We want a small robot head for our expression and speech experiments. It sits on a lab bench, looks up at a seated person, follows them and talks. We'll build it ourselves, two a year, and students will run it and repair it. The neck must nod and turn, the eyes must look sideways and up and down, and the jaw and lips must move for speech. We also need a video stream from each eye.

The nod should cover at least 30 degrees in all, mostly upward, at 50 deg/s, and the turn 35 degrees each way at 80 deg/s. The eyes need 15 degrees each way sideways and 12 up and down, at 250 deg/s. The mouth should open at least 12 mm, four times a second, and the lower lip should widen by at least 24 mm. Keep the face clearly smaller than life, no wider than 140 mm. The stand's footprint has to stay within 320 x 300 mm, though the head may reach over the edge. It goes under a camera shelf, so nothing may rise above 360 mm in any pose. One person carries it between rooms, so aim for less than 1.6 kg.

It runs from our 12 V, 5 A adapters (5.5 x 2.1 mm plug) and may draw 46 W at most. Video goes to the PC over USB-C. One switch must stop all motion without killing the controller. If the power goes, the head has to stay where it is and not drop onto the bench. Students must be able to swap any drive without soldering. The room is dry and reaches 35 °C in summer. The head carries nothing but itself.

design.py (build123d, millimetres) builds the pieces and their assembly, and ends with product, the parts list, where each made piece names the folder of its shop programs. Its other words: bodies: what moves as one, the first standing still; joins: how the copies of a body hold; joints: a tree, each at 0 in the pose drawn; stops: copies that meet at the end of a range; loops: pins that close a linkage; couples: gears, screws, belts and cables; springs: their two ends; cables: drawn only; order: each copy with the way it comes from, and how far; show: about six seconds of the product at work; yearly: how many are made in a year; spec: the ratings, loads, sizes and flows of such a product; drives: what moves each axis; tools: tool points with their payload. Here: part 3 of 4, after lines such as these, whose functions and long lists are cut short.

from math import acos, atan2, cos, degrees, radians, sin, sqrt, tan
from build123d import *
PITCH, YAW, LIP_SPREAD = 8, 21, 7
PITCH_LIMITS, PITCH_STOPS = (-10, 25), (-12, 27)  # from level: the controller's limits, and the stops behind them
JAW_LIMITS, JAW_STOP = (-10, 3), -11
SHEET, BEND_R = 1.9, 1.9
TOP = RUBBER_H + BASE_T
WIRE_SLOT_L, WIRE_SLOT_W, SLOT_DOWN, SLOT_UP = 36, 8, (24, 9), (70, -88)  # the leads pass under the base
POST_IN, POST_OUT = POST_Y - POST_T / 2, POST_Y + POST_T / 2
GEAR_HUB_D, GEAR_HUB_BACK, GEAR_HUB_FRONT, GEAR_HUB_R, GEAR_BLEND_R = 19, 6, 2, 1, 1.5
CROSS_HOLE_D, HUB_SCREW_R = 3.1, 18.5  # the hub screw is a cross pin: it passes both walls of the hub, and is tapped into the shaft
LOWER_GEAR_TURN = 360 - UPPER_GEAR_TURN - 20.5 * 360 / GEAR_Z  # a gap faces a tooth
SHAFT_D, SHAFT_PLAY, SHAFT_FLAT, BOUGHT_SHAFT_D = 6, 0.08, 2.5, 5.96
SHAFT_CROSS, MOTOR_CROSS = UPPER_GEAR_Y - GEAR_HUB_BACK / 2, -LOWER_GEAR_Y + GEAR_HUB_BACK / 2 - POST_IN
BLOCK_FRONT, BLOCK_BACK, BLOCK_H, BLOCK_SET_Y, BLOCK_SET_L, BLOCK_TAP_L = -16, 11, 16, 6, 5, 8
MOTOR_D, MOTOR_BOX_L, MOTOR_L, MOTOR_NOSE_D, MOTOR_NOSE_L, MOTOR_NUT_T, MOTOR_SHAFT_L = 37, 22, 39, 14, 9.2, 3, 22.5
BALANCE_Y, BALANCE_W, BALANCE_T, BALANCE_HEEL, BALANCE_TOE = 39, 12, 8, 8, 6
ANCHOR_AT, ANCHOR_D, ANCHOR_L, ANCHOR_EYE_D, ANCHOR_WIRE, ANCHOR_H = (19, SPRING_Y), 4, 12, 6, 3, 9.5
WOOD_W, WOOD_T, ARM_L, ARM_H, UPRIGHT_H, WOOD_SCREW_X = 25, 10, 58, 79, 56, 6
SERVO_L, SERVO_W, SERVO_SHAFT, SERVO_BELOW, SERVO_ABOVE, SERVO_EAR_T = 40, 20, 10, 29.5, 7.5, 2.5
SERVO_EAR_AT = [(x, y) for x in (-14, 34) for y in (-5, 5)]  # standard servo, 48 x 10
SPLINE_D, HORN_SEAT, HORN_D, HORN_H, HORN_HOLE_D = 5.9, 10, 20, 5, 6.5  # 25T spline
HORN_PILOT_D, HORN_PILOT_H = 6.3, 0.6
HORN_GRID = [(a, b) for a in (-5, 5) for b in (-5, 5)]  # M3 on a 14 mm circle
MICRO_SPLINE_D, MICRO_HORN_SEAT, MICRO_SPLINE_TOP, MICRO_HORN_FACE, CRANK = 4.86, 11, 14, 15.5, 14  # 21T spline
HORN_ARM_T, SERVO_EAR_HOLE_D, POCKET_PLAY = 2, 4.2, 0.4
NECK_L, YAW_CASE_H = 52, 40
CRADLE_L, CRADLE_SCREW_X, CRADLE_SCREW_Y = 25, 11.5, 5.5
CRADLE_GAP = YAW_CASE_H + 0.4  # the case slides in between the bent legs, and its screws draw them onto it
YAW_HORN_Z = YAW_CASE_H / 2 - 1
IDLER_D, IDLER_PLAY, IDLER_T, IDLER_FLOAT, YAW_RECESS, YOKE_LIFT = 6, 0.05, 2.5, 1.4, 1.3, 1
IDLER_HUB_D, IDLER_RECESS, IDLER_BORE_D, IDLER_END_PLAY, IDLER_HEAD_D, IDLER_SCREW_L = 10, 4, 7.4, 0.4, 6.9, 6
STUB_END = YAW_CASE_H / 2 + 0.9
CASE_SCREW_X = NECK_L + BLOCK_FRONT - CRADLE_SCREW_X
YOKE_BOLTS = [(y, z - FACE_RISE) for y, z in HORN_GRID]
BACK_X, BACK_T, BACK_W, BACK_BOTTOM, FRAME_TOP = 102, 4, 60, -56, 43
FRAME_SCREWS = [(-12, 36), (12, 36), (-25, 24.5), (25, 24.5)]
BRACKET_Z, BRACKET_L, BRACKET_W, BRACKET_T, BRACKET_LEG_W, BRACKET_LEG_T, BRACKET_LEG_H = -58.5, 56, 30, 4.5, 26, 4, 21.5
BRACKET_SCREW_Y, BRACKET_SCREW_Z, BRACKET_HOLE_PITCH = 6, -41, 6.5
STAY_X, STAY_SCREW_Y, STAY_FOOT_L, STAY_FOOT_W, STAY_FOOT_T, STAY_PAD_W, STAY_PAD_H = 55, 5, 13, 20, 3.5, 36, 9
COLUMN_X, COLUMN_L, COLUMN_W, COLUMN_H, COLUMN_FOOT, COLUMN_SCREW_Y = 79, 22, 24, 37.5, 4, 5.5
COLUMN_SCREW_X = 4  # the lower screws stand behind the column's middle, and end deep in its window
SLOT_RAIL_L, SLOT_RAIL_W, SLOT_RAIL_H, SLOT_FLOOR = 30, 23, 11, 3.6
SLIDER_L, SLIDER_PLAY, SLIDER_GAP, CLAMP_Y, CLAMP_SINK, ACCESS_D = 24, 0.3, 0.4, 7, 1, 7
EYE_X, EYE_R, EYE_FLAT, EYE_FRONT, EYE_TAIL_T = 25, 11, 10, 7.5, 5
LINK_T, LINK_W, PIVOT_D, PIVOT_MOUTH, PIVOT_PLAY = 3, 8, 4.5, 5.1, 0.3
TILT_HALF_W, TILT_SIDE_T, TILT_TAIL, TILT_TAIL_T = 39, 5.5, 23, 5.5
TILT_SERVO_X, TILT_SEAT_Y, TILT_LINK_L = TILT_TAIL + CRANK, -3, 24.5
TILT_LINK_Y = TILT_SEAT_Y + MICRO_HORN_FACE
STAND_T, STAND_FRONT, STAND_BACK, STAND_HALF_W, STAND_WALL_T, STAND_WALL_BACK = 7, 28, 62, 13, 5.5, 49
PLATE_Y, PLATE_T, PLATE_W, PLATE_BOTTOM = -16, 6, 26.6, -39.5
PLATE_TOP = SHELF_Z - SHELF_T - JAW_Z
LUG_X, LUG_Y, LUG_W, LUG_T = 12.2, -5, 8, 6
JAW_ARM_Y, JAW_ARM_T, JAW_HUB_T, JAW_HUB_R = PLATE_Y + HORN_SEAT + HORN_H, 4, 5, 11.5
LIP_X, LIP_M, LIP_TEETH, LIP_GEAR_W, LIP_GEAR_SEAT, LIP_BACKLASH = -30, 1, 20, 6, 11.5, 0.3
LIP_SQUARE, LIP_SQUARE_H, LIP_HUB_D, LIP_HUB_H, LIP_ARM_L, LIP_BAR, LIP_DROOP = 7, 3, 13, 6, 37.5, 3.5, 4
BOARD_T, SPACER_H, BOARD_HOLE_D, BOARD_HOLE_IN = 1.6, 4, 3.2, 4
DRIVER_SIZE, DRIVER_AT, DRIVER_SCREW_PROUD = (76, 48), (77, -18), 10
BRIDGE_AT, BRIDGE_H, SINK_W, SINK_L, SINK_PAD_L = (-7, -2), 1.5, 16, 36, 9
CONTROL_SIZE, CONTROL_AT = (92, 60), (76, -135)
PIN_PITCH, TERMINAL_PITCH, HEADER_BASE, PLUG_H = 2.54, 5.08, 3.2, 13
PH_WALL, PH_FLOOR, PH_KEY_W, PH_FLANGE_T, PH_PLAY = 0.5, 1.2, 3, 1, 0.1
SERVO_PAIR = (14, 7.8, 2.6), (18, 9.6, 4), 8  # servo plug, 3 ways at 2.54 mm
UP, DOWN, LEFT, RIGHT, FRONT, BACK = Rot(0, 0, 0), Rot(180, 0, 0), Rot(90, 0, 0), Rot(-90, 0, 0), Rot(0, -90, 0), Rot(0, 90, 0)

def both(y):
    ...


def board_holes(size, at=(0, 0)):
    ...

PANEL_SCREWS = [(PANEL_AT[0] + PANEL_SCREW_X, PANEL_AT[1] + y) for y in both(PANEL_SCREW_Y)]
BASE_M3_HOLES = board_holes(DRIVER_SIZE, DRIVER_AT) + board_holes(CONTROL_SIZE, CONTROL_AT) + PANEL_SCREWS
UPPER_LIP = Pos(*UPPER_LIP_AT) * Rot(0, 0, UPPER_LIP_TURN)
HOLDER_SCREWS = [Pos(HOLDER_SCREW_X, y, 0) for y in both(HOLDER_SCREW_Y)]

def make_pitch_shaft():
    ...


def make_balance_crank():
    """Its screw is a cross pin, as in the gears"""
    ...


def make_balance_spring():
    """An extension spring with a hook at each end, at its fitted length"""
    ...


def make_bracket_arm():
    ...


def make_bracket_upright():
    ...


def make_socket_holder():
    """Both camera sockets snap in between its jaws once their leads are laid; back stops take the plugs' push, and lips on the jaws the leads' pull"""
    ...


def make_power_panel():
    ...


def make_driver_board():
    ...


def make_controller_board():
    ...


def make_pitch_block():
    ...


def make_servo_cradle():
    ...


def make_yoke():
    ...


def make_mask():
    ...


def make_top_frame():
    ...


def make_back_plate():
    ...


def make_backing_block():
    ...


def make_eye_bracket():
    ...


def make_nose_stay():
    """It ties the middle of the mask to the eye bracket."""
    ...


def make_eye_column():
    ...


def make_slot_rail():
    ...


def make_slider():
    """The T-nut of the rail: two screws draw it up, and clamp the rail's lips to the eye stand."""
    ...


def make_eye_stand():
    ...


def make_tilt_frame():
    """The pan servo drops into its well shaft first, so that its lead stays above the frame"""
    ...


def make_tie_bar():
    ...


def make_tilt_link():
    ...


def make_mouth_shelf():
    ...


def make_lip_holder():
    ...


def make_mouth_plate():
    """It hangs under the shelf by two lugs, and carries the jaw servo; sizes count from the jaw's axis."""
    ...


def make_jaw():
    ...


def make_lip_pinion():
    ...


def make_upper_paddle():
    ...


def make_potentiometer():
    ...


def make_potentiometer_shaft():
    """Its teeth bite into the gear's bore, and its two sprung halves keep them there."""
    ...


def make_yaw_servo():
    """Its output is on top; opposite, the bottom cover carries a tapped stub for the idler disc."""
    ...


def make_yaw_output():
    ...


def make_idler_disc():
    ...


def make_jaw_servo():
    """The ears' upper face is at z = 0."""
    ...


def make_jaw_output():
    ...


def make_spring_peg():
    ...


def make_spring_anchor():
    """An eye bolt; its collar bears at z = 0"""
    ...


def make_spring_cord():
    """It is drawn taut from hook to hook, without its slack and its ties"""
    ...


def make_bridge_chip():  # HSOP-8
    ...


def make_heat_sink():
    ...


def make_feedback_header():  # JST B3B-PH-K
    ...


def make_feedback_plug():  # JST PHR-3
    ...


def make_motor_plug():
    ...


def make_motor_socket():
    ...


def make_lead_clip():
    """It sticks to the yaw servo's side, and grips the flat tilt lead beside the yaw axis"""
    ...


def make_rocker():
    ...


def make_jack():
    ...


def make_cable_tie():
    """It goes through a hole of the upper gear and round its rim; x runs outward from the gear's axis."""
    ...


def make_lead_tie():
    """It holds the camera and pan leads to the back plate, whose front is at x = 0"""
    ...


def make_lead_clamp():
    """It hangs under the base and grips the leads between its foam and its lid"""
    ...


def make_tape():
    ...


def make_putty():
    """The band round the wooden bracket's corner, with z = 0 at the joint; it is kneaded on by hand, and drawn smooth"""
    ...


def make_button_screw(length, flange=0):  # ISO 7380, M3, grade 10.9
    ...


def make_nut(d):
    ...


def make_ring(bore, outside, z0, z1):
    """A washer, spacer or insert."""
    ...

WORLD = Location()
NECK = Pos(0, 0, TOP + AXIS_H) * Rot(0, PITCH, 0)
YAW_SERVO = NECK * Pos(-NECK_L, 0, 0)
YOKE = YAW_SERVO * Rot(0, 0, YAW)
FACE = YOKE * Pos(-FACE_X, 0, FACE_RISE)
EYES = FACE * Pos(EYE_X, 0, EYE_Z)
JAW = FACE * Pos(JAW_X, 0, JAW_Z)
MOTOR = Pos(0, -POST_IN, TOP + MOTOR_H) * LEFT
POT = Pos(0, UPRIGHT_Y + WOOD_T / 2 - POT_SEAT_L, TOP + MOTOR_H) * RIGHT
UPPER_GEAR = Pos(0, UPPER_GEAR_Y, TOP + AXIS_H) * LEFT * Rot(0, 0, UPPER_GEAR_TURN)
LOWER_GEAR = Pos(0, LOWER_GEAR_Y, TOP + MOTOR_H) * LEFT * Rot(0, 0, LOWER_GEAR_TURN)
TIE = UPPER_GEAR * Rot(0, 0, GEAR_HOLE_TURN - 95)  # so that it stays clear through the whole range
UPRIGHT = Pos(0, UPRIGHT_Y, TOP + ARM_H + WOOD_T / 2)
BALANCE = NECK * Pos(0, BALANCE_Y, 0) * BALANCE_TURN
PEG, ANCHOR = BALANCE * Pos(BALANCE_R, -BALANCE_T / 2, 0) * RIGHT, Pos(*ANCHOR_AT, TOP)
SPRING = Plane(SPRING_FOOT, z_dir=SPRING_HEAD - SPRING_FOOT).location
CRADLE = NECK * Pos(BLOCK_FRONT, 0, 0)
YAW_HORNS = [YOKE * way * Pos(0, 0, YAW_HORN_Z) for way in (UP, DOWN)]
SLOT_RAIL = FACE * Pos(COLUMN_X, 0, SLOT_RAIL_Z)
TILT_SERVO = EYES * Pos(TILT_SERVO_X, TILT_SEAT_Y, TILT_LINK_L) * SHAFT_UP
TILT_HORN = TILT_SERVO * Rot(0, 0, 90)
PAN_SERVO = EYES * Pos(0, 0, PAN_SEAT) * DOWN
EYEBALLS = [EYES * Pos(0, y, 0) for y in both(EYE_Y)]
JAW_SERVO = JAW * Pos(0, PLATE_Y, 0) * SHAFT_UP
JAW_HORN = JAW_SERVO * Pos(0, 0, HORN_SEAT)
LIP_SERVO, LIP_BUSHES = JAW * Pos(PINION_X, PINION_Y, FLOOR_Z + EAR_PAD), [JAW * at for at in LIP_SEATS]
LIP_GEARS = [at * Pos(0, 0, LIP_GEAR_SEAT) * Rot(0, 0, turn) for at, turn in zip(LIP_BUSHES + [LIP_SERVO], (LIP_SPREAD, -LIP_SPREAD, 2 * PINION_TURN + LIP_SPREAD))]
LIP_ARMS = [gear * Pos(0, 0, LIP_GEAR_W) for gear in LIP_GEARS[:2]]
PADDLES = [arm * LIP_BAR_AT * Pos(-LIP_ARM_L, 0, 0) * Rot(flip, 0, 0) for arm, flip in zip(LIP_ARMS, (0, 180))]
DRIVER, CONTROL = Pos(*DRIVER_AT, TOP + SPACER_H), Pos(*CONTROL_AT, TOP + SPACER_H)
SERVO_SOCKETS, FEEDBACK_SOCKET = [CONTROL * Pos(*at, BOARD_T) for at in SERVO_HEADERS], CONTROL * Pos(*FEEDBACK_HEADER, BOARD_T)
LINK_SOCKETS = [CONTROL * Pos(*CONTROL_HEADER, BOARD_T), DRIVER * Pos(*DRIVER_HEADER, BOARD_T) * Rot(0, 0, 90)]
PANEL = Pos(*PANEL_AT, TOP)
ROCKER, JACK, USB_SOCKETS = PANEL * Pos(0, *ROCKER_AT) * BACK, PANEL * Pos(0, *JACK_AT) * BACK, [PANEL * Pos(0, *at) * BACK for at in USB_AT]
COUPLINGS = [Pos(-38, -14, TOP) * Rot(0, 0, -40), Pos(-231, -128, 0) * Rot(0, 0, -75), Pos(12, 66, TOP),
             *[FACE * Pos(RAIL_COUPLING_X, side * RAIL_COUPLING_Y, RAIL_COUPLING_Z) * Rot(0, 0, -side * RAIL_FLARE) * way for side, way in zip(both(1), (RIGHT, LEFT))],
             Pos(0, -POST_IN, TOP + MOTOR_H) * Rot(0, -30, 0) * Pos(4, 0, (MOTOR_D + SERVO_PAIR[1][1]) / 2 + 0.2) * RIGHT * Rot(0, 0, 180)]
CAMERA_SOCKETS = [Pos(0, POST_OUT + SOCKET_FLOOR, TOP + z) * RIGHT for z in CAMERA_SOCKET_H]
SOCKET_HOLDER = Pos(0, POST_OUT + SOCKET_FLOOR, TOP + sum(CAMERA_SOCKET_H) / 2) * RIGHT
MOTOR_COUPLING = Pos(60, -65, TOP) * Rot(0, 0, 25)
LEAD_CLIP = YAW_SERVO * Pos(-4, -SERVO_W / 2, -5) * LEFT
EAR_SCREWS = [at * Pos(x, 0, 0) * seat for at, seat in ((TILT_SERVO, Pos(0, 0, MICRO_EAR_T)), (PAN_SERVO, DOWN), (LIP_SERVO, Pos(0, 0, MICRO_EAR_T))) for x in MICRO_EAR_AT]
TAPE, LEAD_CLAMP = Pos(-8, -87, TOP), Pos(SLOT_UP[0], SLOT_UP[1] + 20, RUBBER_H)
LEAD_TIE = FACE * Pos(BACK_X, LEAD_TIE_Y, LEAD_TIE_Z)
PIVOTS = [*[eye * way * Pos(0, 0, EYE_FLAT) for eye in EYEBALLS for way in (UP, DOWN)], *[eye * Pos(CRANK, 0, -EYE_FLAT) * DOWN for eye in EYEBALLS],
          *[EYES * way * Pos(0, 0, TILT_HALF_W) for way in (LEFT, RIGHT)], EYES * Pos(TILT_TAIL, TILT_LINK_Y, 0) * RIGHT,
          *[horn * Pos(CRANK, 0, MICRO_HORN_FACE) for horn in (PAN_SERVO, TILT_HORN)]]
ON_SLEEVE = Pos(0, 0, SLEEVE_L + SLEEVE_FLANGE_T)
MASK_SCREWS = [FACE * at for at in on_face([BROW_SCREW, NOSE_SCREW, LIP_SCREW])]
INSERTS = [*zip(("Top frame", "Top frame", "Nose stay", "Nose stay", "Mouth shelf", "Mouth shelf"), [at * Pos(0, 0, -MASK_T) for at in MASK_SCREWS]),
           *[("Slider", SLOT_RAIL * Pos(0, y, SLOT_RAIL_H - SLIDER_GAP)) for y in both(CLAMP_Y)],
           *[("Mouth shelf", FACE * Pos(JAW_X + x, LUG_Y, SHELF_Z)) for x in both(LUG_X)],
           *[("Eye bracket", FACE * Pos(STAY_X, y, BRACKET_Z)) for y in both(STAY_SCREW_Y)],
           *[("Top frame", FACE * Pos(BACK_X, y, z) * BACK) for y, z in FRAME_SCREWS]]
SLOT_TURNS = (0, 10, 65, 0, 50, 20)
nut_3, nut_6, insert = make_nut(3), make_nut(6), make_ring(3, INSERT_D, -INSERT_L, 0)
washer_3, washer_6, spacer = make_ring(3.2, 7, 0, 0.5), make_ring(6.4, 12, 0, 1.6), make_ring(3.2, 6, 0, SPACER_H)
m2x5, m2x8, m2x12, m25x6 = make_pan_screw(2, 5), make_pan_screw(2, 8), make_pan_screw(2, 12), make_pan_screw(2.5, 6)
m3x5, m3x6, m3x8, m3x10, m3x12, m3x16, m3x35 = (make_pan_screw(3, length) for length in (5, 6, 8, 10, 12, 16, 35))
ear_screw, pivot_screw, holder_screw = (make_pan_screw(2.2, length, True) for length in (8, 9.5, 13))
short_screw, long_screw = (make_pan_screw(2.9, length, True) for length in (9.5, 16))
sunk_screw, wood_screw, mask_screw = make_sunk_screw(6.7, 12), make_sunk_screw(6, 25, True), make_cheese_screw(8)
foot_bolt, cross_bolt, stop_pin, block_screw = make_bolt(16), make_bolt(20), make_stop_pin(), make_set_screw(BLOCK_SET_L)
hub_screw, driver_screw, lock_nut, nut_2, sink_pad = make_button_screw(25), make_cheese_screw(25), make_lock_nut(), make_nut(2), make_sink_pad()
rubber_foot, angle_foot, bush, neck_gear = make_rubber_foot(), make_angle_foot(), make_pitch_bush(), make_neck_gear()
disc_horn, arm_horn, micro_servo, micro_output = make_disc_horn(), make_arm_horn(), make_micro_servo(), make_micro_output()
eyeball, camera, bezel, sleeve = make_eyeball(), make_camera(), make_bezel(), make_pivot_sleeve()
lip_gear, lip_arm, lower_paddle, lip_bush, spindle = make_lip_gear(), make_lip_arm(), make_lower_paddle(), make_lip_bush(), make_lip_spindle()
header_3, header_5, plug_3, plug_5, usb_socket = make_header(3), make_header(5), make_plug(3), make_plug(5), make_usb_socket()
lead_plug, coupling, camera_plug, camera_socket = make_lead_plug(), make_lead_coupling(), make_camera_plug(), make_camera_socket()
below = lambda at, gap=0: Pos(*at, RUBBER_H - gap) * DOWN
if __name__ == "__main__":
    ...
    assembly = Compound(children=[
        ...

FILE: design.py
        *[at * neck_gear for at in (UPPER_GEAR, LOWER_GEAR)],  # Neck gear

        *[at * Pos(HUB_SCREW_R, 0, GEAR_HUB_BACK / 2) * BACK * hub_screw for at in (UPPER_GEAR, LOWER_GEAR)],  # Hub screw
        TIE * make_cable_tie(),  # Cable tie-1
        Pos(0, -POST_OUT, TOP + ARM_H) * make_bracket_arm(),  # Bracket arm-1
        UPRIGHT * make_bracket_upright(),  # Bracket upright-1
        *[Pos(x, -POST_IN - 0.1, TOP + ARM_H) * RIGHT * wood_screw for x in both(WOOD_SCREW_X)],  # Wood screw
        *[UPRIGHT * Pos(x, 0, 0.1 - WOOD_T) * DOWN * wood_screw for x in both(WOOD_SCREW_X)],  # Wood screw
        UPRIGHT * make_putty(),  # Corner putty-1
        POT * make_potentiometer(),  # Potentiometer-1
        POT * Rot(0, 0, -LOWER_GEAR_TURN) * make_potentiometer_shaft(),  # Potentiometer shaft-1
        NECK * RIGHT * make_pitch_shaft(),  # Pitch shaft-1
        NECK * make_pitch_block(),  # Pitch block-1
        *[NECK * Pos(0, y, SHAFT_FLAT + BLOCK_SET_L) * block_screw for y in both(BLOCK_SET_Y)],  # Block screw
        BALANCE * make_balance_crank(),  # Balance crank-1
        BALANCE * Pos(0, 0, BALANCE_W / 2) * make_button_screw(12),  # Balance screw-1
        PEG * make_spring_peg(),  # Spring peg-1
        ANCHOR * make_spring_anchor(),  # Spring anchor-1
        below(ANCHOR_AT) * make_ring(4.3, 9, 0, 0.8),  # Anchor washer-1
        below(ANCHOR_AT, 0.8) * make_nut(4),  # Anchor nut-1
        SPRING * make_balance_spring(),  # Balance spring-1
        SPRING * make_spring_cord(),  # Spring cord-1
        CRADLE * make_servo_cradle(),  # Servo cradle-1
        *[CRADLE * Pos(-SHEET, y, z) * FRONT * m3x8 for y, z in HORN_GRID],  # Cradle screw
        YAW_SERVO * make_yaw_servo(),  # Yaw servo-1
        YOKE * make_yaw_output(),  # Yaw output-1
        *[CRADLE * way * Pos(-CRADLE_SCREW_X, y, CRADLE_GAP / 2 + SHEET) * m25x6 for way in (UP, DOWN) for y in both(CRADLE_SCREW_Y)],  # Case screw
        YAW_HORNS[0] * disc_horn,  # Yaw horn-1
        YAW_HORNS[1] * make_idler_disc(),  # Idler disc-1
        YAW_SERVO * DOWN * Pos(0, 0, STUB_END) * make_button_screw(IDLER_SCREW_L, IDLER_HEAD_D),  # Idler screw-1
        *[at * Pos(0, 0, HORN_H + HORN_PILOT_H) * m3x6 for at in (YAW_HORNS[0], JAW_HORN)],  # Spline screw
        YOKE * make_yoke(),  # Yoke-1
        *[at * Pos(x, y, HORN_H + SHEET) * m3x5 for at in YAW_HORNS for x, y in HORN_GRID],  # Yoke screw
        FACE * Pos(BACK_X, 0, 0) * make_back_plate(),  # Back plate-1
        *[FACE * Pos(BACK_X + BACK_T + SHEET, y, z) * BACK * m3x16 for y, z in YOKE_BOLTS],  # Neck bolt
        *[FACE * Pos(BACK_X, y, z) * FRONT * washer_3 for y, z in YOKE_BOLTS],  # Neck washer
        *[FACE * Pos(BACK_X - 0.5, y, z) * FRONT * lock_nut for y, z in YOKE_BOLTS],  # Neck nut
        FACE * Pos(BACK_X + BACK_T, 0, BRACKET_SCREW_Z) * make_backing_block(),  # Backing block-1
        FACE * Pos(BACK_X, 0, BRACKET_Z) * make_eye_bracket(),  # Eye bracket-1
        *[FACE * Pos(BACK_X - BRACKET_LEG_T, y, BRACKET_SCREW_Z) * FRONT * long_screw for y in both(BRACKET_SCREW_Y)],  # Bracket screw
        FACE * Pos(COLUMN_X, 0, BRACKET_Z) * make_eye_column(),  # Eye column-1
        *[FACE * Pos(COLUMN_X + COLUMN_SCREW_X, y, BRACKET_Z - BRACKET_T) * DOWN * long_screw for y in both(COLUMN_SCREW_Y)],  # Column screw
        SLOT_RAIL * make_slot_rail(),  # Slot rail-1
        *[SLOT_RAIL * Pos(0, y, SLOT_FLOOR) * short_screw for y in both(COLUMN_SCREW_Y)],  # Rail screw
        SLOT_RAIL * make_slider(),  # Slider-1
        *[SLOT_RAIL * Pos(0, y, SLOT_RAIL_H + STAND_T - CLAMP_SINK) * m3x10 for y in both(CLAMP_Y)],  # Clamp screw
        FACE * make_nose_stay(),  # Nose stay-1
        *[FACE * Pos(STAY_X, y, BRACKET_Z + STAY_FOOT_T) * m3x8 for y in both(STAY_SCREW_Y)],  # Stay screw
        FACE * make_top_frame(),  # Top frame-1
        *[FACE * Pos(BACK_X + BACK_T, y, z) * BACK * m3x8 for y, z in FRAME_SCREWS],  # Frame screw
        FACE * make_mask(),  # Mask-1
        *[at * Rot(0, 0, turn) * mask_screw for at, turn in zip(MASK_SCREWS, SLOT_TURNS)],  # Mask screw
        *[at * insert for host, at in INSERTS],  # Insert
        EYES * make_eye_stand(),  # Eye stand-1
        *[at * micro_servo for at in (TILT_SERVO, PAN_SERVO, LIP_SERVO)],  # Micro servo
        *[at * micro_output for at in (TILT_HORN, PAN_SERVO, LIP_GEARS[2] * Pos(0, 0, -LIP_GEAR_SEAT))],  # Micro output
        *[at * ear_screw for at in EAR_SCREWS],  # Ear screw
        *[at * arm_horn for at in (TILT_HORN, PAN_SERVO)],  # Arm horn
        *[at * Pos(0, 0, MICRO_HORN_FACE) * m2x5 for at in (TILT_HORN, PAN_SERVO)],  # Horn screw
        EYES * make_tilt_frame(),  # Tilt frame-1
        EYES * Pos(TILT_TAIL, TILT_LINK_Y + PIVOT_PLAY, TILT_LINK_L / 2) * RIGHT * make_tilt_link(),  # Tilt link-1
        *[at * eyeball for at in EYEBALLS],  # Eyeball
        *[at * Pos(-EYE_FRONT, 0, 0) * FRONT * camera for at in EYEBALLS],  # Camera
        *[at * Pos(-EYE_FRONT, 0, 0) * FRONT * bezel for at in EYEBALLS],  # Bezel
        EYES * Pos(CRANK, 0, -EYE_FLAT - PIVOT_PLAY) * DOWN * make_tie_bar(),  # Tie bar-1
        *[at * sleeve for at in PIVOTS],  # Pivot sleeve
        *[at * ON_SLEEVE * pivot_screw for at in PIVOTS[:9]],  # Pivot screw
        *[at * ON_SLEEVE * m2x8 for at in PIVOTS[9:]],  # Crank screw
        *[at * Pos(0, 0, -HORN_ARM_T) * DOWN * nut_2 for at in PIVOTS[9:]],  # Crank nut
        FACE * make_mouth_shelf(),  # Mouth shelf-1
        FACE * UPPER_LIP * make_lip_holder(),  # Lip holder-1
        *[FACE * UPPER_LIP * at * Pos(0, 0, -LIP_BAR / 2) * DOWN * holder_screw for at in HOLDER_SCREWS],  # Holder screw
        JAW * make_mouth_plate(),  # Mouth plate-1
        *[JAW * Pos(x, LUG_Y, PLATE_TOP - LUG_T) * DOWN * m3x10 for x in both(LUG_X)],  # Plate screw
        JAW_SERVO * make_jaw_servo(),  # Jaw servo-1
        JAW_SERVO * make_jaw_output(),  # Jaw output-1
        *[JAW_SERVO * Pos(*at, PLATE_T) * m3x35 for at in SERVO_EAR_AT],  # Servo bolt
        *[JAW_SERVO * Pos(*at, -SERVO_EAR_T) * DOWN * Rot(0, 0, 30) * lock_nut for at in SERVO_EAR_AT],  # Servo nut
        JAW_HORN * disc_horn,  # Jaw horn-1
        JAW * make_jaw(),  # Jaw-1
        *[JAW_HORN * Pos(*at, HORN_H + JAW_HUB_T) * m3x8 for at in HORN_GRID],  # Jaw screw
        *[at * lip_bush for at in LIP_BUSHES],  # Lip bush
        *[at * spindle for at in LIP_BUSHES],  # Lip spindle
        *[at * lip_gear for at in LIP_GEARS[:2]],  # Lip gear
        LIP_GEARS[2] * make_lip_pinion(),  # Lip pinion-1
        *[at * lip_arm for at in LIP_ARMS],  # Lip arm
        *[at * Pos(0, 0, LIP_HUB_H) * m2x12 for at in LIP_ARMS],  # Lip screw
        LIP_GEARS[2] * Pos(0, 0, LIP_GEAR_W) * m2x8,  # Pinion screw-1
        *[at * lower_paddle for at in PADDLES],  # Lower paddle
        FACE * UPPER_LIP * make_upper_paddle(),  # Upper paddle-1
        DRIVER * make_driver_board(),  # Driver board-1
        DRIVER * Pos(*BRIDGE_AT, BOARD_T) * make_bridge_chip(),  # Bridge chip-1
        *[DRIVER * Pos(*BRIDGE_AT, BOARD_T) * Pos(0, y, 0) * sink_pad for y in both((SINK_L - SINK_PAD_L) / 2)],  # Sink pad
        DRIVER * Pos(*BRIDGE_AT, BOARD_T + BRIDGE_H) * make_heat_sink(),  # Heat sink-1
        CONTROL * make_controller_board(),  # Controller board-1
        *[Pos(*at, TOP) * spacer for at in BASE_M3_HOLES[:8]],  # Spacer
        *[DRIVER * Pos(*at, BOARD_T + DRIVER_SCREW_PROUD) * driver_screw for at in board_holes(DRIVER_SIZE)],  # Driver screw
        *[DRIVER * Pos(*at, BOARD_T) * nut_3 for at in board_holes(DRIVER_SIZE)],  # Driver nut
        *[CONTROL * Pos(*at, BOARD_T) * m3x16 for at in board_holes(CONTROL_SIZE)],  # Controller screw
        PANEL * make_power_panel(),  # Power panel-1
        *[Pos(*at, TOP + SHEET) * m3x12 for at in PANEL_SCREWS],  # Panel screw
        *[below(at) * washer_3 for at in BASE_M3_HOLES],  # Base washer
        *[below(at, 0.5) * nut_3 for at in BASE_M3_HOLES],  # Base nut
        ROCKER * make_rocker(),  # Stop switch-1
        JACK * make_jack(),  # Supply jack-1
        JACK * Pos(0, 0, -SHEET) * DOWN * make_nut(8),  # Jack nut-1
        *[at * usb_socket for at in USB_SOCKETS],  # USB socket
        *[at * header_3 for at in SERVO_SOCKETS],  # Servo header
        *[at * Pos(0, 0, HEADER_BASE) * plug_3 for at in SERVO_SOCKETS],  # Servo plug
        FEEDBACK_SOCKET * make_feedback_header(),  # Feedback header-1
        FEEDBACK_SOCKET * Pos(0, 0, PH_FLOOR) * make_feedback_plug(),  # Feedback plug-1
        *[at * header_5 for at in LINK_SOCKETS],  # Link header
        *[at * Pos(0, 0, HEADER_BASE) * plug_5 for at in LINK_SOCKETS],  # Link plug
        *[at * coupling for at in COUPLINGS],  # Lead coupling
        *[at * lead_plug for at in COUPLINGS],  # Lead plug
        SOCKET_HOLDER * make_socket_holder(),  # Socket holder-1
        *[at * camera_socket for at in CAMERA_SOCKETS],  # Camera socket
        *[at * camera_plug for at in CAMERA_SOCKETS],  # Camera plug
        MOTOR_COUPLING * make_motor_socket(),  # Motor socket-1
        MOTOR_COUPLING * make_motor_plug(),  # Motor plug-1
        LEAD_CLIP * make_lead_clip(),  # Lead clip-1
        TAPE * make_tape(),  # Tape-1
        LEAD_TIE * make_lead_tie(),  # Lead tie-1
        LEAD_CLAMP * make_lead_clamp(),  # Lead clamp-1
    ])


# ---- The product
def point(frame, *at):
    return list((frame * Pos(*at or (0, 0, 0))).position)


def along(frame, *way):
    return list((frame * Pos(*way or (0, 0, 1))).position - frame.position)


def copies(name, *numbers):
    """Name-1 to Name-n for one number, else the numbers given."""
    return [f"{name}-{k}" for k in (range(1, numbers[0] + 1) if len(numbers) == 1 else numbers)]


def made(name, material, finish):
    return {name: {"folder": name.lower().replace(" ", "_"), "material": material, "finish": finish}}


def standard(size, *names, **look):
    return {name: {"bought": size, **look} for name in names}


def unit(name, bought, material, finish, grams, threads=()):
    return {name: {"bought": bought, "material": material, "finish": finish, "grams": grams, **({"threads": list(threads)} if threads else {})}}


def thread(d, pitch, start, end, male=False):
    return {"male": male, "d": d, "pitch": pitch, "from": list(start), "to": list(end)}


def hinge(name, on, moves, frame, axis=(0, 0, 1), span=None):
    return {"name": name, "type": "hinge", "on": on, "moves": moves, "at": point(frame), "axis": along(frame, *axis), **({"range": list(span)} if span else {})}


def put(names, frame=None, way=(0, 0, 1), travel=20):
    step = {"put": [names] if isinstance(names, str) else names}
    return step if frame is None else {**step, "from": along(frame, *way), "travel": travel}


def pivot(k):
    """Sleeve k goes in, then its screw."""
    return [put(f"Pivot sleeve-{k}", PIVOTS[k - 1], travel=5), put(f"Pivot screw-{k}" if k < 10 else f"Crank screw-{k - 9}", PIVOTS[k - 1], travel=10)]


def pivot_pieces(*numbers):
    return [name for k in numbers for step in pivot(k) for name in step["put"]]


def crank_pivot(k):
    """On a horn, a nut locks the screw from behind."""
    return [*pivot(k), {"put": [f"Crank nut-{k - 9}"], "path": [along(PIVOTS[k - 1], 0, 0, -2.2), along(PIVOTS[k - 1], 15, 0, 0)]}]


def inserts(piece):
    return [put(f"Insert-{k}", at, travel=5) for k, (host, at) in enumerate(INSERTS, 1) if host == piece]


XP, XN, YP, YN, ZP, ZN = (1, 0, 0), (-1, 0, 0), (0, 1, 0), (0, -1, 0), (0, 0, 1), (0, 0, -1)
CREAM, DARK, GREY, BLACK = "#d8cbb2 plastic", "#33352f plastic", "#8b9094 plastic", "#141414 plastic"
GEARMOTOR = "geared DC motor 37 mm with centre shaft, 12 V, 60 mA free running, 10 rpm at 8 kg cm, stall 16 kg cm at 0.8 A"
POTENTIOMETER = "rotary potentiometer 10 k linear, 17 mm, long-life conductive plastic track, split knurled shaft 6 x 25, 18 teeth"
YAW_UNIT = "dual-shaft coreless metal-gear servo 6 V 2 A, 15 kg cm, 25T output and idler stub tapped M3, lead 300 mm"
JAW_UNIT = "standard metal-gear servo 6 V 1.2 A, 9.6 kg cm, lead 300 mm"
MICRO_UNIT = "micro servo 6 V 0.6 A, 1.7 kg cm, lead 250 mm"
HORN_THREADS = [thread(3, 0.5, (*at, HORN_H), (*at, 2)) for at in HORN_GRID]

PIECES = {
    **made("Base", "plywood", "#24282a paint"),
    **made("Angle foot", "aluminium 5052-H32", "black paint"),
    **made("Left post", "aluminium 6061-T6", "black paint"),
    **made("Right post", "aluminium 6061-T6", "black paint"),
    **made("Pitch bush", "phosphor bronze", "bronze"),
    **made("Pitch shaft", "stainless steel 303", "stainless steel"),
    **made("Pitch block", "aluminium 6061-T6", "black paint"),
    **made("Balance crank", "aluminium 6061-T6", "black paint"),
    **made("Balance spring", "spring steel", "steel"),
    **made("Socket holder", "PETG", BLACK),
    **made("Neck gear", "PETG", "#e0a010 plastic"),
    **made("Bracket arm", "mahogany", "mahogany"),
    **made("Bracket upright", "mahogany", "mahogany"),
    **made("Servo cradle", "aluminium 5052-H32", "dark grey paint"),
    **made("Yoke", "aluminium 5052-H32", "aluminium"),
    **made("Power panel", "aluminium 5052-H32", "black paint"),
    **made("Mask", "PLA", CREAM), **made("Top frame", "PLA", CREAM), **made("Back plate", "PLA", CREAM),
    **made("Backing block", "PLA", DARK), **made("Eye bracket", "PLA", DARK), **made("Nose stay", "PLA", DARK),
    **made("Eye column", "PLA", CREAM), **made("Slot rail", "PLA", GREY), **made("Slider", "PLA", CREAM), **made("Eye stand", "PLA", CREAM),
    **made("Tilt frame", "PLA", DARK), **made("Eyeball", "PETG", BLACK), **made("Tie bar", "PLA", DARK), **made("Tilt link", "PLA", DARK),
    **made("Bezel", "aluminium 6061-T6", "aluminium"),
    **made("Pivot sleeve", "brass C360", "brass"),
    **made("Mouth shelf", "PLA", CREAM), **made("Mouth plate", "PLA", CREAM), **made("Jaw", "PLA", CREAM),
    **made("Lip holder", "PLA", BLACK), **made("Lip gear", "PETG", DARK), **made("Lip pinion", "PETG", DARK), **made("Lip arm", "PLA", DARK), **made("Lip bush", "PETG", DARK),
    **made("Upper paddle", "PLA", GREY), **made("Lower paddle", "PLA", GREY),
    **made("Lip spindle", "acetal (POM)", CREAM),
    **made("Driver board", "FR4", "green"), **made("Controller board", "FR4", "green"),
    **unit("Gearmotor", GEARMOTOR, "steel", "#8f8a80 plastic", 100, [thread(14, 1, (0, 0, 0), (0, 0, MOTOR_NOSE_L), True)]),
    **unit("Gearmotor shaft", GEARMOTOR, "steel", "steel", 7, [thread(3, 0.5, (SHAFT_FLAT, 0, MOTOR_CROSS), (-SHAFT_D / 2, 0, MOTOR_CROSS))]),
    **unit("Motor nut", "panel nut M14x1, 18 across flats", "steel", "zinc steel", 3, [thread(14, 1, (0, 0, 0), (0, 0, MOTOR_NUT_T))]),
    **unit("Potentiometer", POTENTIOMETER, "steel", "blackened steel", 7),
    **unit("Potentiometer shaft", POTENTIOMETER, "aluminium", "blackened steel", 2),
    **unit("Yaw servo", YAW_UNIT, "PA6", BLACK, 56, [thread(2.5, 0.45, (CASE_SCREW_X, y, s * YAW_CASE_H / 2), (CASE_SCREW_X, y, s * (YAW_CASE_H / 2 - 6))) for s in both(1) for y in both(CRADLE_SCREW_Y)]
           + [thread(3, 0.5, (0, 0, -STUB_END), (0, 0, IDLER_SCREW_L + 2 - STUB_END))]),
    **unit("Yaw output", YAW_UNIT, "steel", "steel", 4, [thread(3, 0.5, (0, 0, YAW_HORN_Z + 3.5), (0, 0, YAW_HORN_Z - 2.5))]),
    **unit("Jaw servo", JAW_UNIT, "PA6", BLACK, 52),
    **unit("Jaw output", JAW_UNIT, "brass", "brass", 3, [thread(3, 0.5, (0, 0, HORN_SEAT + 3.5), (0, 0, HORN_SEAT - 2.5))]),
    **unit("Micro servo", MICRO_UNIT, "PA6", BLACK, 8),
    **unit("Micro output", MICRO_UNIT, "brass", "brass", 1, [thread(2, 0.4, (0, 0, MICRO_SPLINE_TOP), (0, 0, MICRO_SPLINE_TOP - 6))]),
    **unit("Yaw horn", "25T disc horn, 20 mm", "aluminium", "aluminium", 2.5, HORN_THREADS),
    **unit("Idler disc", "idler disc of the dual-shaft servo, 20 mm, plain bore 6, counterbored", "aluminium", "aluminium", 2, [thread(3, 0.5, (*at, HORN_H), (*at, HORN_H - IDLER_T)) for at in HORN_GRID]),
    **unit("Idler screw", "flanged button head screw ISO 7380-2 M3x6", "steel", "blackened steel", 0.6, [thread(3, 0.5, (0, 0, 0), (0, 0, -IDLER_SCREW_L), True)]),
    **unit("Spring peg", "grooved pin with neck DIN 1469 C 4x16", "steel", "steel", 1.5),
    **unit("Spring cord", "braided nylon cord 1.5 mm, 300 mm", "PA6", "white plastic", 0.5),
    **unit("Spring anchor", "eye bolt with collar M4x12, eye 6", "steel", "zinc steel", 4, [thread(ANCHOR_D, 0.7, (0, 0, 0), (0, 0, -ANCHOR_L), True)]),
    **unit("Jaw horn", "25T disc horn, 20 mm, green", "aluminium", "#0f5a3c paint", 2.5, HORN_THREADS),
    **unit("Arm horn", "21T arm horn, 14 mm", "aluminium", "aluminium", 0.7, [thread(2, 0.4, (CRANK, 0, MICRO_HORN_FACE), (CRANK, 0, MICRO_HORN_FACE - HORN_ARM_T))]),
    **unit("Camera", "USB camera module 8 mm, 5 V 0.5 W, lead 300 mm", "steel", BLACK, 2),
    **unit("Rubber foot", "screw-on rubber foot 20 x 9", "rubber", "black rubber", 3),
    **unit("Bridge chip", "MOSFET H-bridge DRV8872DDA, 3.6 A, HSOP-8", "epoxy", BLACK, 0.1),
    **unit("Sink pad", "self-adhesive thermal pad 16 x 9 x 1.5", "acrylic", DARK, 0.4),
    **unit("Heat sink", "finned heat sink 36 x 16 x 11", "aluminium", "black paint", 8),
    **unit("Servo header", "polarised header 2.54 mm, 3 pins, 4 A", "PA6", "white plastic", 0.4),
    **unit("Servo plug", "keyed crimp plug 2.54 mm, 3 ways, 4 A", "PA6", BLACK, 0.5),
    **unit("Feedback header", "shrouded header JST PH B3B-PH-K, 2 mm, 3 pins, 2 A", "PA6", "white plastic", 0.2),
    **unit("Feedback plug", "keyed crimp plug JST PH PHR-3, 2 mm, 3 ways, 2 A", "PA6", "white plastic", 0.2),
    **unit("Link header", "polarised header 2.54 mm, 5 pins", "PA6", "white plastic", 0.6),
    **unit("Link plug", "keyed crimp plug 2.54 mm, 5 ways", "PA6", "white plastic", 0.8),
    **unit("Lead plug", "keyed servo plug, 3 ways, 3 A", "PA6", BLACK, 0.4),
    **unit("Lead coupling", "keyed servo socket, 3 ways, 3 A, with extension lead", "PA6", BLACK, 0.6),
    **unit("Camera plug", "keyed crimp plug 1.25 mm, 4 ways, 1 A", "PA6", "white plastic", 0.1),
    **unit("Camera socket", "keyed in-line socket 1.25 mm, 4 ways, 1 A", "PA6", "white plastic", 0.2),
    **unit("Motor plug", "keyed in-line plug 2.54 mm, 2 ways, 3 A", "PA6", "white plastic", 0.5),
    **unit("Motor socket", "keyed in-line socket 2.54 mm, 2 ways, 3 A", "PA6", "white plastic", 0.7),
    **unit("Lead clip", "self-adhesive flat cable clip, 4 mm", "PA6", BLACK, 0.2),
    **unit("USB socket", "snap-in USB-C panel socket with lead", "PA6", BLACK, 2),
    **unit("Spacer", "nylon spacer 6 x 3.2 x 4", "PA6", BLACK, 0.1),
    **unit("Cable tie", "cable tie 2.5 x 100", "PA6", "white plastic", 0.3),
    **unit("Lead tie", "cable tie 2.5 x 100, cut off", "PA6", BLACK, 0.1),
    **unit("Lead clamp", "self-adhesive flat cable clamp, 30 mm, foam-lined", "PA6", BLACK, 2),
    **unit("Tape", "insulating tape 19 mm", "PVC", "#34487a plastic", 0.3),
    **unit("Corner putty", "epoxy resin putty", "epoxy resin", "#1c1f1c plastic", 2),
    **unit("Post putty", "epoxy resin putty", "epoxy resin", "#1c1f1c plastic", 1),
    **unit("Mask screw", "slotted cheese head screw ISO 1207 M3x8", "brass", "brass", 0.8, [thread(3, 0.5, (0, 0, 0), (0, 0, -8), True)]),
    **unit("Driver screw", "slotted cheese head screw ISO 1207 M3x25", "steel", "zinc steel", 1.5, [thread(3, 0.5, (0, 0, 0), (0, 0, -25), True)]),
    **standard("SWITCH rocker", "Stop switch"), **standard("JACK 5.5x2.1", "Supply jack"), **standard("ISO4035 M8x1", "Jack nut"),
    **standard("ISO4017 M6x16", "Foot bolt"), **standard("ISO4017 M6x20", "Cross bolt", finish="blackened steel"), **standard("ISO4032 M6", "Nut M6", finish="blackened steel"), **standard("ISO7089 M6", "Washer M6"),
    **standard("ISO4032 M3", "Foot nut", "Driver nut", "Base nut"), **standard("ISO10511 M3", "Neck nut", "Servo nut"), **standard("ISO4032 M2", "Crank nut"),
    **standard("ISO7380 M3x25", "Hub screw", finish="blackened steel"), **standard("ISO7089 M3", "Neck washer", "Base washer"),
    **standard("ISO7380 M3x12", "Balance screw", finish="blackened steel"), **standard("ISO7089 M4", "Anchor washer"), **standard("ISO4032 M4", "Anchor nut"),
    **standard("ISO10642 M3x12", "Foot screw"), **standard("WOOD 3x25", "Wood screw"), **standard("INSERT M3x4", "Insert"),
    **standard("ISO2338 4x12", "Stop pin"), **standard("ISO4026 M4x5", "Block screw"),
    **standard("ISO7045 M2x5", "Horn screw"), **standard("ISO7045 M2x8", "Crank screw", "Pinion screw"),
    **standard("ISO7045 M2x12", "Lip screw", finish="blackened steel"), **standard("ISO7045 M2.5x6", "Case screw"),
    **standard("ISO7045 M3x5", "Yoke screw"), **standard("ISO7045 M3x6", "Spline screw"), **standard("ISO7045 M3x8", "Cradle screw", "Jaw screw", "Stay screw", "Frame screw"),
    **standard("ISO7045 M3x10", "Clamp screw", "Plate screw"), **standard("ISO7045 M3x12", "Panel screw"), **standard("ISO7045 M3x16", "Controller screw"), **standard("ISO7045 M3x16", "Neck bolt", finish="blackened steel"),
    **standard("ISO7045 M3x35", "Servo bolt"),
    **standard("TAPPING 2.2x8", "Ear screw"), **standard("TAPPING 2.2x9.5", "Pivot screw"), **standard("TAPPING 2.2x13", "Holder screw"),
    **standard("TAPPING 2.9x9.5", "Rail screw"), **standard("TAPPING 2.9x16", "Column screw", "Bracket screw"),
}

BODIES = {
    "stand": ["Base-1"],
    "pinion": ["Gearmotor shaft-1", "Neck gear-2", "Hub screw-2", "Potentiometer shaft-1"],
    "neck": ["Pitch shaft-1", "Neck gear-1", "Hub screw-1", "Cable tie-1", "Pitch block-1", *copies("Block screw", 2), "Balance crank-1", "Balance screw-1", "Spring peg-1",
             "Servo cradle-1", *copies("Cradle screw", 4), "Yaw servo-1", *copies("Case screw", 4), "Idler screw-1", "Lead clip-1"],
    "head": ["Yaw output-1", "Yaw horn-1", "Idler disc-1", "Spline screw-1", "Yoke-1", *copies("Yoke screw", 8), "Back plate-1", *copies("Neck bolt", 4), *copies("Neck washer", 4),
             *copies("Neck nut", 4), "Backing block-1", "Eye bracket-1", *copies("Bracket screw", 2), "Eye column-1", *copies("Column screw", 2), "Slot rail-1", *copies("Rail screw", 2),
             "Slider-1", *copies("Clamp screw", 2), "Nose stay-1", *copies("Stay screw", 2), "Top frame-1", *copies("Frame screw", 4), "Mask-1", *copies("Mask screw", 6),
             *copies("Insert", len(INSERTS)), "Lead tie-1", "Eye stand-1", "Micro servo-1", *copies("Ear screw", 2), "Mouth shelf-1", "Lip holder-1", *copies("Holder screw", 2), "Upper paddle-1",
             "Mouth plate-1", *copies("Plate screw", 2), "Jaw servo-1", *copies("Servo bolt", 4), *copies("Servo nut", 4), *copies("Lead coupling", 4, 5), *copies("Lead plug", 4, 5)],
    "tilt frame": ["Tilt frame-1", "Micro servo-2", *copies("Ear screw", 3, 4), *pivot_pieces(7, 8, 9)],
    "tilt horn": ["Micro output-1", "Arm horn-1", "Horn screw-1", *pivot_pieces(11), "Crank nut-2"],
    "tilt link": ["Tilt link-1"],
    "pan horn": ["Micro output-2", "Arm horn-2", "Horn screw-2", *pivot_pieces(10), "Crank nut-1"],
    "tie bar": ["Tie bar-1"],
    "left eye": ["Eyeball-1", "Camera-1", "Bezel-1", *pivot_pieces(1, 2, 5)],
    "right eye": ["Eyeball-2", "Camera-2", "Bezel-2", *pivot_pieces(3, 4, 6)],
    "jaw": ["Jaw output-1", "Jaw horn-1", "Spline screw-2", "Jaw-1", *copies("Jaw screw", 4), "Micro servo-3", *copies("Ear screw", 5, 6), *copies("Lip bush", 2)],
    "lip pinion": ["Micro output-3", "Lip pinion-1", "Pinion screw-1"],
    "left lip": ["Lip spindle-1", "Lip gear-1", "Lip arm-1", "Lip screw-1", "Lower paddle-1"],
    "right lip": ["Lip spindle-2", "Lip gear-2", "Lip arm-2", "Lip screw-2", "Lower paddle-2"],
}

CONTROL_HEADERS = [*copies("Servo header", 5), "Feedback header-1", "Link header-1"]
JOINS = [
    ["Pitch bush-1", "Left post-1", "press"], ["Pitch bush-2", "Right post-1", "press"], *[[pin, "Right post-1", "press"] for pin in copies("Stop pin", 2)],
    ["Spring peg-1", "Balance crank-1", "press"],  # on the ridges of its grooves
    ["Potentiometer shaft-1", "Neck gear-2", "press"],  # on its knurl, like a knob, and with the wiper in the middle of its track
    # The arm's end is waxed, so the upright unscrews with its putty and its potentiometer
    ["Potentiometer-1", "Bracket upright-1", "glue"], ["Corner putty-1", "Bracket upright-1", "glue"], ["Post putty-1", "Left post-1", "glue"],
    ["Cable tie-1", "Neck gear-1", "tie"], ["Lead tie-1", "Back plate-1", "tie"], ["Lead clamp-1", "Base-1", "glue"],
    *[[f"Insert-{k}", f"{host}-1", "press"] for k, (host, at) in enumerate(INSERTS, 1)],  # they are melted in, and hold by their knurls
    *[[f"{piece}-{k}", f"{host}-{k}", "glue"] for k in (1, 2) for piece, host in (("Camera", "Eyeball"), ("Bezel", "Eyeball"), ("Lower paddle", "Lip arm"))],
    ["Upper paddle-1", "Lip holder-1", "glue"], *[[bush, "Jaw-1", "glue"] for bush in copies("Lip bush", 2)],
    ["Lip gear-1", "Lip spindle-1", "press"], ["Lip gear-2", "Lip spindle-2", "press"],  # on a knurl, and screwed down
    ["Bridge chip-1", "Driver board-1", "solder"], ["Heat sink-1", "Bridge chip-1", "glue"],
    *[[pad, other, "glue"] for pad in copies("Sink pad", 2) for other in ("Driver board-1", "Heat sink-1")],
    *[[header, "Controller board-1", "solder"] for header in CONTROL_HEADERS], ["Link header-2", "Driver board-1", "solder"],
    *[[f"{kind} plug-{k}", f"{kind} header-{k}", "press"] for kind, count in (("Servo", 5), ("Feedback", 1), ("Link", 2)) for k in range(1, count + 1)],  # their contacts grip the pins
    ["Stop switch-1", "Power panel-1", "snap"], *[[socket, "Power panel-1", "snap"] for socket in copies("USB socket", 2)],
    *[[f"Lead plug-{k}", f"Lead coupling-{k}", "press"] for k in range(1, len(COUPLINGS) + 1)], *[[f"Camera plug-{k}", f"Camera socket-{k}", "press"] for k in (1, 2)],
    ["Motor plug-1", "Motor socket-1", "press"], ["Motor socket-1", "Base-1", "rests"],
    *[[f"Lead coupling-{k}", "Base-1", "rests"] for k in (1, 3)], *[[f"Lead coupling-{k}", "Top frame-1", "glue"] for k in (4, 5)], ["Lead coupling-6", "Left post-1", "glue"],
    ["Socket holder-1", "Right post-1", "glue"], *[[socket, "Socket holder-1", "snap"] for socket in copies("Camera socket", 2)], ["Lead clip-1", "Yaw servo-1", "glue"], ["Tape-1", "Base-1", "glue"],
]

# The six ranges are limits in the controller; just past them, the neck's pitch and the opening jaw meet solid stops
JOINTS = [
    hinge("neck pitch", "stand", "neck", NECK, YP, [limit - PITCH for limit in PITCH_LIMITS]),
    hinge("pitch motor", "stand", "pinion", MOTOR, ZN),
    hinge("neck yaw", "neck", "head", YOKE, ZP, (-40 - YAW, 40 - YAW)),
    hinge("eye tilt", "head", "tilt frame", EYES, YP, (-15, 15)),
    hinge("tilt servo", "head", "tilt horn", TILT_SERVO),
    hinge("tilt link", "tilt horn", "tilt link", PIVOTS[10]),
    hinge("eye pan", "tilt frame", "pan horn", EYES, ZP, (-20, 20)),
    hinge("tie bar", "pan horn", "tie bar", PIVOTS[9]),
    hinge("left eye", "tilt frame", "left eye", EYEBALLS[0]),
    hinge("right eye", "tilt frame", "right eye", EYEBALLS[1]),
    hinge("jaw", "head", "jaw", JAW, YP, JAW_LIMITS),
    hinge("lips", "jaw", "lip pinion", LIP_SERVO, ZP, (-6, 15)),
    hinge("left lip", "jaw", "left lip", LIP_BUSHES[0]),
    hinge("right lip", "jaw", "right lip", LIP_BUSHES[1]),
]

LEFT_POST_STEPS = [
    put("Left post-1"), put("Pitch bush-1", WORLD, YP, 8), put("Bracket arm-1", WORLD, YN), put(copies("Wood screw", 2), WORLD, YP, 26),
    put(["Gearmotor-1", "Gearmotor shaft-1"], WORLD, YP, 25), put("Motor nut-1", WORLD, YN), put("Lead coupling-6", WORLD, YP, 40), put("Neck gear-2", WORLD, YN), put("Hub screw-2", LOWER_GEAR, XP, 18),
    put(["Potentiometer-1", "Potentiometer shaft-1"], WORLD, YN, 10), put("Bracket upright-1", WORLD, YN, 15),
    put(copies("Wood screw", 3, 4), WORLD, ZN, 26), {"put": ["Corner putty-1", "Post putty-1"], "in_place": "poured"},  # the putty is kneaded on
]
NECK_STEPS = [put("Pitch block-1"), put("Servo cradle-1", NECK, XN), put(copies("Cradle screw", 4), NECK, XN, 10)]
TILT_FRAME_STEPS = [
    put("Tilt frame-1"), put(["Micro servo-2", "Micro output-2"], EYES, ZP, 24), put(copies("Ear screw", 3, 4), EYES, ZP, 17), put("Arm horn-2", EYES, ZN, 5), put("Horn screw-2", EYES, ZN, 6),
    *[step for k in (1, 2) for step in ({"group": f"eye {k}", "steps": [put(f"Eyeball-{k}"), put(f"Camera-{k}", EYES, XN, 16), put(f"Bezel-{k}", EYES, XN, 4)]}, put(f"@eye {k}", EYES, XN, 25))],
    *pivot(1), *pivot(2), *pivot(3), *pivot(4), put("Tie bar-1", EYES, ZN, 8), *pivot(5), *pivot(6), *crank_pivot(10), put("Tilt link-1", EYES, YP, 5), *pivot(9),
]
EYE_UNIT_STEPS = [
    put("Eye stand-1"), put(["Micro servo-1", "Micro output-1"], EYES, XN, 18), put(copies("Ear screw", 2), EYES, YP, 9), put("Arm horn-1", EYES, YP, 5), put("Horn screw-1", EYES, YP, 6),
    {"group": "tilt frame", "steps": TILT_FRAME_STEPS}, put("@tilt frame", EYES, XN, 30), *pivot(7), *pivot(8), *crank_pivot(11),
]
JAW_STEPS = [
    put("Jaw-1"), put(copies("Lip bush", 2), JAW, ZP, 12), put(["Micro servo-3", "Micro output-3"], JAW, YP, 18), put(copies("Ear screw", 5, 6), JAW, ZP, 9), put(copies("Lip spindle", 2), JAW, ZN, 26),
    *[put(gear, JAW, ZP, 8) for gear in ("Lip gear-1", "Lip gear-2", "Lip pinion-1")], put("Pinion screw-1", JAW, ZP, 11), put(copies("Lip arm", 2), JAW, ZP, 6), put(copies("Lip screw", 2), JAW, ZP, 13),
    put("Lower paddle-1", PADDLES[0], XN, 5), put("Lower paddle-2", PADDLES[1], XN, 5),
]
MOUTH_STEPS = [
    put("Mouth shelf-1"), *inserts("Mouth shelf"), put("Lip holder-1", FACE, ZN, 8), put(copies("Holder screw", 2), FACE, ZN, 14), put("Upper paddle-1", FACE * UPPER_LIP, XN, 5),
    {"group": "jaw drive", "steps": [put("Mouth plate-1"), put(["Jaw servo-1", "Jaw output-1"], FACE, YN, 16), put(copies("Servo bolt", 4), FACE, YP, 36), put(copies("Servo nut", 4), FACE, YN, 30)]},
    put("@jaw drive", FACE, ZN, 15), put(copies("Plate screw", 2), FACE, ZN, 11), put("Jaw horn-1", FACE, YP, 6),
    {"group": "jaw", "steps": JAW_STEPS}, {"put": ["@jaw"], "path": [along(FACE, 0, 1, 0), along(FACE, 0, 0, -60)]}, put("Spline screw-2", FACE, YP, 10), put(copies("Jaw screw", 4), FACE, YP, 10),
]
HEAD_STEPS = [
    put("Back plate-1"), put("Yoke-1", FACE, XP), put(copies("Neck bolt", 4), FACE, XP, 17), put(copies("Neck washer", 4), FACE, XN, 12), put(copies("Neck nut", 4), FACE, XN, 12),
    put("Backing block-1", FACE, XP), {"group": "eye bracket", "steps": [put("Eye bracket-1"), *inserts("Eye bracket")]}, put("@eye bracket", FACE, XN),
    put(copies("Bracket screw", 2), FACE, XN, 17),
    put("Eye column-1", FACE, ZP, 10), put(copies("Column screw", 2), FACE, ZN, 17), put("Slot rail-1", FACE, ZP, 5), put(copies("Rail screw", 2), FACE, ZP, 14),
    {"group": "slider", "steps": [put("Slider-1"), *inserts("Slider")]}, put("@slider", FACE, YN, 30),
    {"group": "nose stay", "steps": [put("Nose stay-1"), *inserts("Nose stay")]}, put("@nose stay", FACE, ZP, 10), put(copies("Stay screw", 2), FACE, ZP, 10),
    {"group": "eye unit", "steps": EYE_UNIT_STEPS}, put("@eye unit", FACE, ZP, 20), put(copies("Clamp screw", 2), FACE, ZP, 11),
    {"group": "top frame", "steps": [put("Top frame-1"), *inserts("Top frame"), *[put(f"Lead coupling-{k}", COUPLINGS[k - 1], travel=5) for k in (4, 5)]]},
    put("@top frame", FACE, ZP, 45), put(copies("Frame screw", 4), FACE, XP, 10), *[put(f"Lead plug-{k}", COUPLINGS[k - 1], XN, 9) for k in (4, 5)],
    put("Mask-1", FACE, XN, 25), *[put(f"Mask screw-{k}", MASK_SCREWS[k - 1], travel=9) for k in (1, 2, 3, 4)],
    {"group": "mouth", "steps": MOUTH_STEPS}, {"put": ["@mouth"], "path": [along(FACE, 0.5, 0, 0), along(FACE, 0, 0, -25)]}, *[put(f"Mask screw-{k}", MASK_SCREWS[k - 1], travel=9) for k in (5, 6)],
]
# The yaw servo joins the head on the bench, idler upward: the disc then lies pushed home by its weight, and is turned by its rim until a pin drops into one of its holes.
# The head slides on 1 mm toward the horn's side, and is set on the horn's pilot.
YAW_STEPS = [
    put(["Yaw servo-1", "Yaw output-1"]), put("Idler disc-1", NECK, ZN, 8), put("Idler screw-1", NECK, ZN, 10), put("Yaw horn-1", NECK, ZP, 6), put("Lead clip-1", NECK, YN, 5),
    {"group": "head", "steps": HEAD_STEPS}, {"put": ["@head"], "path": [along(FACE, 0, 0, YOKE_LIFT), along(FACE, -30, 0, 0)], "aside": {"Idler disc-1": along(FACE, 0, 0, IDLER_FLOAT)}},
    put(copies("Yoke screw", 5, 6, 7, 8), NECK, ZN, 6), put("Spline screw-1", NECK, ZP, 8), put(copies("Yoke screw", 4), NECK, ZP, 6),
]
# On the moving links, every screw that goes into metal without a lock nut is set with thread locker.
# The motor's nut is locked likewise, and drawn to 3 N m with a socket before the gear goes on; its two faces then hold about 4 N m against a stall of 1.5.
# The foot bolts are drawn tight last, when the block turns freely between the bushes.
# The pitch shaft goes in with its gear on, until the hub meets the bush; the hub screw points the way of the flat.
# Head and yaw servo go into the cradle as one, and come off by its four screws; the balance spring is hooked in after them, and unhooked before. Its cord is tied first, and stays tied.
# Each USB socket's lead goes, camera socket first, through the panel's window and both slots of the base; then the USB socket snaps into the panel, and the camera socket into its holder.
ORDER = [
    put("Base-1"), put(copies("Angle foot", 4), WORLD), put(copies("Foot bolt", 4), WORLD, ZP, 17), put(copies("Washer M6", 4), WORLD, ZN, 9), put(copies("Nut M6", 4), WORLD, ZN, 8),
    put(copies("Rubber foot", 4), WORLD, ZN, 5), put(copies("Foot screw", 4), WORLD, ZP, 17), put(copies("Foot nut", 4), WORLD, ZN, 8),
    put("Spring anchor-1", WORLD, ZP, 13), put("Anchor washer-1", WORLD, ZN, 10), put("Anchor nut-1", WORLD, ZN, 9),
    {"group": "right post", "steps": [put("Right post-1"), put("Pitch bush-2", WORLD, YN, 8), put(copies("Stop pin", 2), WORLD, YN, 8), put("Socket holder-1", WORLD, YP, 5)]}, put("@right post", WORLD, ZP, 40),
    {"group": "left post", "steps": LEFT_POST_STEPS}, put("@left post", WORLD, XN, 35),
    put("Cross bolt-1", WORLD, YN, 21), put("Nut M6-5", WORLD, YP, 11), put("Cross bolt-2", WORLD, YP, 21), put("Nut M6-6", WORLD, YN, 11),
    {"group": "neck", "steps": NECK_STEPS}, put("@neck", NECK, XN, 35),
    {"group": "pitch shaft", "steps": [put("Pitch shaft-1"), put("Neck gear-1", WORLD, YN, 16), put("Hub screw-1", UPPER_GEAR, XP, 18)]}, put("@pitch shaft", WORLD, YN, 80),
    put(copies("Block screw", 2), NECK, ZP, 9),
    {"group": "balance crank", "steps": [put("Balance crank-1"), put("Spring peg-1", WORLD, YP, 9)]}, put("@balance crank", WORLD, YP, 10), put("Balance screw-1", BALANCE, ZP, 13),
    put(copies("Spacer", 8), WORLD, ZP, 5),
    {"group": "driver", "steps": [put("Driver board-1"), put(["Bridge chip-1", "Link header-2", *copies("Sink pad", 2)], WORLD, ZP, 5), put("Heat sink-1", WORLD, ZP, 5)]}, put("@driver", WORLD),
    put(copies("Driver nut", 4), WORLD, ZP, 5), put(copies("Driver screw", 4), WORLD, ZP, 20),
    {"group": "controller", "steps": [put("Controller board-1"), put(CONTROL_HEADERS, WORLD, ZP, 5)]}, put("@controller", WORLD), put(copies("Controller screw", 4), WORLD, ZP, 17),
    put("Power panel-1", WORLD), put(copies("Panel screw", 2), WORLD, ZP, 13), put(copies("Base washer", 10), WORLD, ZN, 6), put(copies("Base nut", 10), WORLD, ZN, 6),
    put("Supply jack-1", WORLD, XP, 15), put("Jack nut-1", WORLD, XN, 13), put(["Stop switch-1", *copies("USB socket", 2)], WORLD, XP, 19), put(copies("Camera socket", 2), WORLD, YP, 7),
    {"group": "head and yaw servo", "steps": YAW_STEPS}, put("@head and yaw servo", NECK, XN, 25),
    put(copies("Case screw", 2), NECK, ZP, 8), put(copies("Case screw", 3, 4), NECK, ZN, 8), put(["Balance spring-1", "Spring cord-1"], WORLD, YP, 12),
    put([*copies("Servo plug", 5), "Feedback plug-1", *copies("Link plug", 2)], WORLD, ZP, 10), put([*copies("Lead coupling", 3), "Motor socket-1", "Tape-1"], WORLD, ZP, 10), put("Lead clamp-1", WORLD, ZN, 5),
    *[put(f"Lead plug-{k}", COUPLINGS[k - 1], XN, 9) for k in (1, 2, 3, 6)], put(copies("Camera plug", 2), WORLD, XN, 5), put("Motor plug-1", MOTOR_COUPLING, XN, 9),
    {"put": ["Cable tie-1", "Lead tie-1"], "in_place": "tied"},
]


# ---- Cables
def on(body, frame, *places, across=None):
    """Places of a lead; where a plug, clip or tie holds it flat, its cores lie side by side along across."""
    return [(body, Vector(point(frame, *at)), across and Vector(along(frame, *across))) for at in places]


def lead(colours, d, *stretches):
    """One cable for each core; the cores run side by side, and lie flat on the base. The first is on pin 1 of every plug and socket."""
    bodies, places, flats = zip(*[place for stretch in stretches for place in stretch])
    steps = [(b - a) / (b - a).length ** 2 for a, b in zip(places, places[1:])]
    ways = [(a + b).normalized() for a, b in zip(steps[:1] + steps, steps + steps[-1:])]
    sides = [flats[-1] or Vector(1, 0.1, 0.1)]
    for at, way, across in zip(reversed(places), reversed(ways), reversed(flats)):
        if across is None and at.Z < TOP + 5 and abs(way.Z) < 0.5:
            across = way.cross(Vector(ZP))
        sides.insert(0, (sides[0] - way * sides[0].dot(way) if across is None else across * sides[0].dot(across)).normalized())
    if flats[0] and sides[0].dot(flats[0]) < 0:  # it takes half a twist where it hangs free on the stand
        free = [k for k in range(2, len(places) - 2) if bodies[k] == "stand" and places[k].Z > TOP + 5]
        twist = max(free, key=lambda k: min((places[k + n] - places[k]).length for n in both(1)))
        halfway = max(both(ways[twist].cross(sides[twist])), key=(sides[twist + 1] - sides[twist - 1]).dot)
        sides[:twist + 1] = [*[-side for side in sides[:twist]], halfway]
    ends = [k for k in range(len(places)) if k not in (1, len(places) - 2)]  # the second place from each end only sets the way out
    return [{"d": d, "finish": f"{colour} plastic", "through": [[bodies[k], list(places[k] + sides[k] * d * (core - (len(colours) - 1) / 2)), list(ways[k])] for k in ends]}
            for core, colour in enumerate(colours)]


def leaving(body, frame, at, way, across=None):
    return on(body, frame, at, Vector(at) + Vector(way) * 0.01, across=across)


def into_coupling(body, frame, pair=SERVO_PAIR):
    (length, _, _), (_, _, height), depth = pair
    return leaving(body, frame, (depth - length, 0, height / 2), XN, YP)[::-1]


def from_coupling(body, frame, pair=SERVO_PAIR):
    length, _, height = pair[1]
    return leaving(body, frame, (length, 0, height / 2), XP, YP)


def into_plug(socket, rise=14, top=HEADER_BASE + PLUG_H):
    return on("stand", socket, (0, rise, top + rise)) + leaving("stand", socket, (0, 0, top), ZP)[::-1]


def into_terminal(board, at, pole):
    x, y = at[0] + TERMINAL_MOUTH, at[1] + pole * TERMINAL_PITCH / 2
    return on("stand", board, (x, y, BOARD_T + 28), (x + 12, y, BOARD_T + 16)) + leaving("stand", board, (x, y, BOARD_T + 4), XP)[::-1]


def under_base(lane):
    """The way down through one slot of the base, along under it, and up through the other; there are six lanes."""
    (x0, y0), (x1, y1), aside, low = SLOT_DOWN, SLOT_UP, (lane - 2.5) * 4.5, 3.6 - TOP
    y0, x1 = y0 + aside, x1 + aside
    return on("stand", DECK, (x0, y0, 2), (x0, y0, -2.5), (x0 + 9, y0, low), (x0 + 11, y0, low), (x1 - 8, y0 - 20, low), (x1, y1 + 36, low), (x1, y1 + 27, low), (x1, y1 + 11, low), (x1, y1 + 9, low), (x1, y1, -2.5), (x1, y1, 2))


def through_tie(height):
    """The way through the lead tie and round the back plate's right edge."""
    return on("head", LEAD_TIE, (-5, -10, height), (-1.15, -3, height), (-1.15, 3, height), (-0.6, 11, height), across=ZP)


def down_the_post(lane, *places):
    """The way down behind the right post, clear of the balance spring, and under the base."""
    return on("stand", DECK, *places, (SLOT_DOWN[0], SLOT_DOWN[1] + (lane - 2.5) * 4.5, 22)) + under_base(lane)


DECK = Pos(0, 0, TOP)
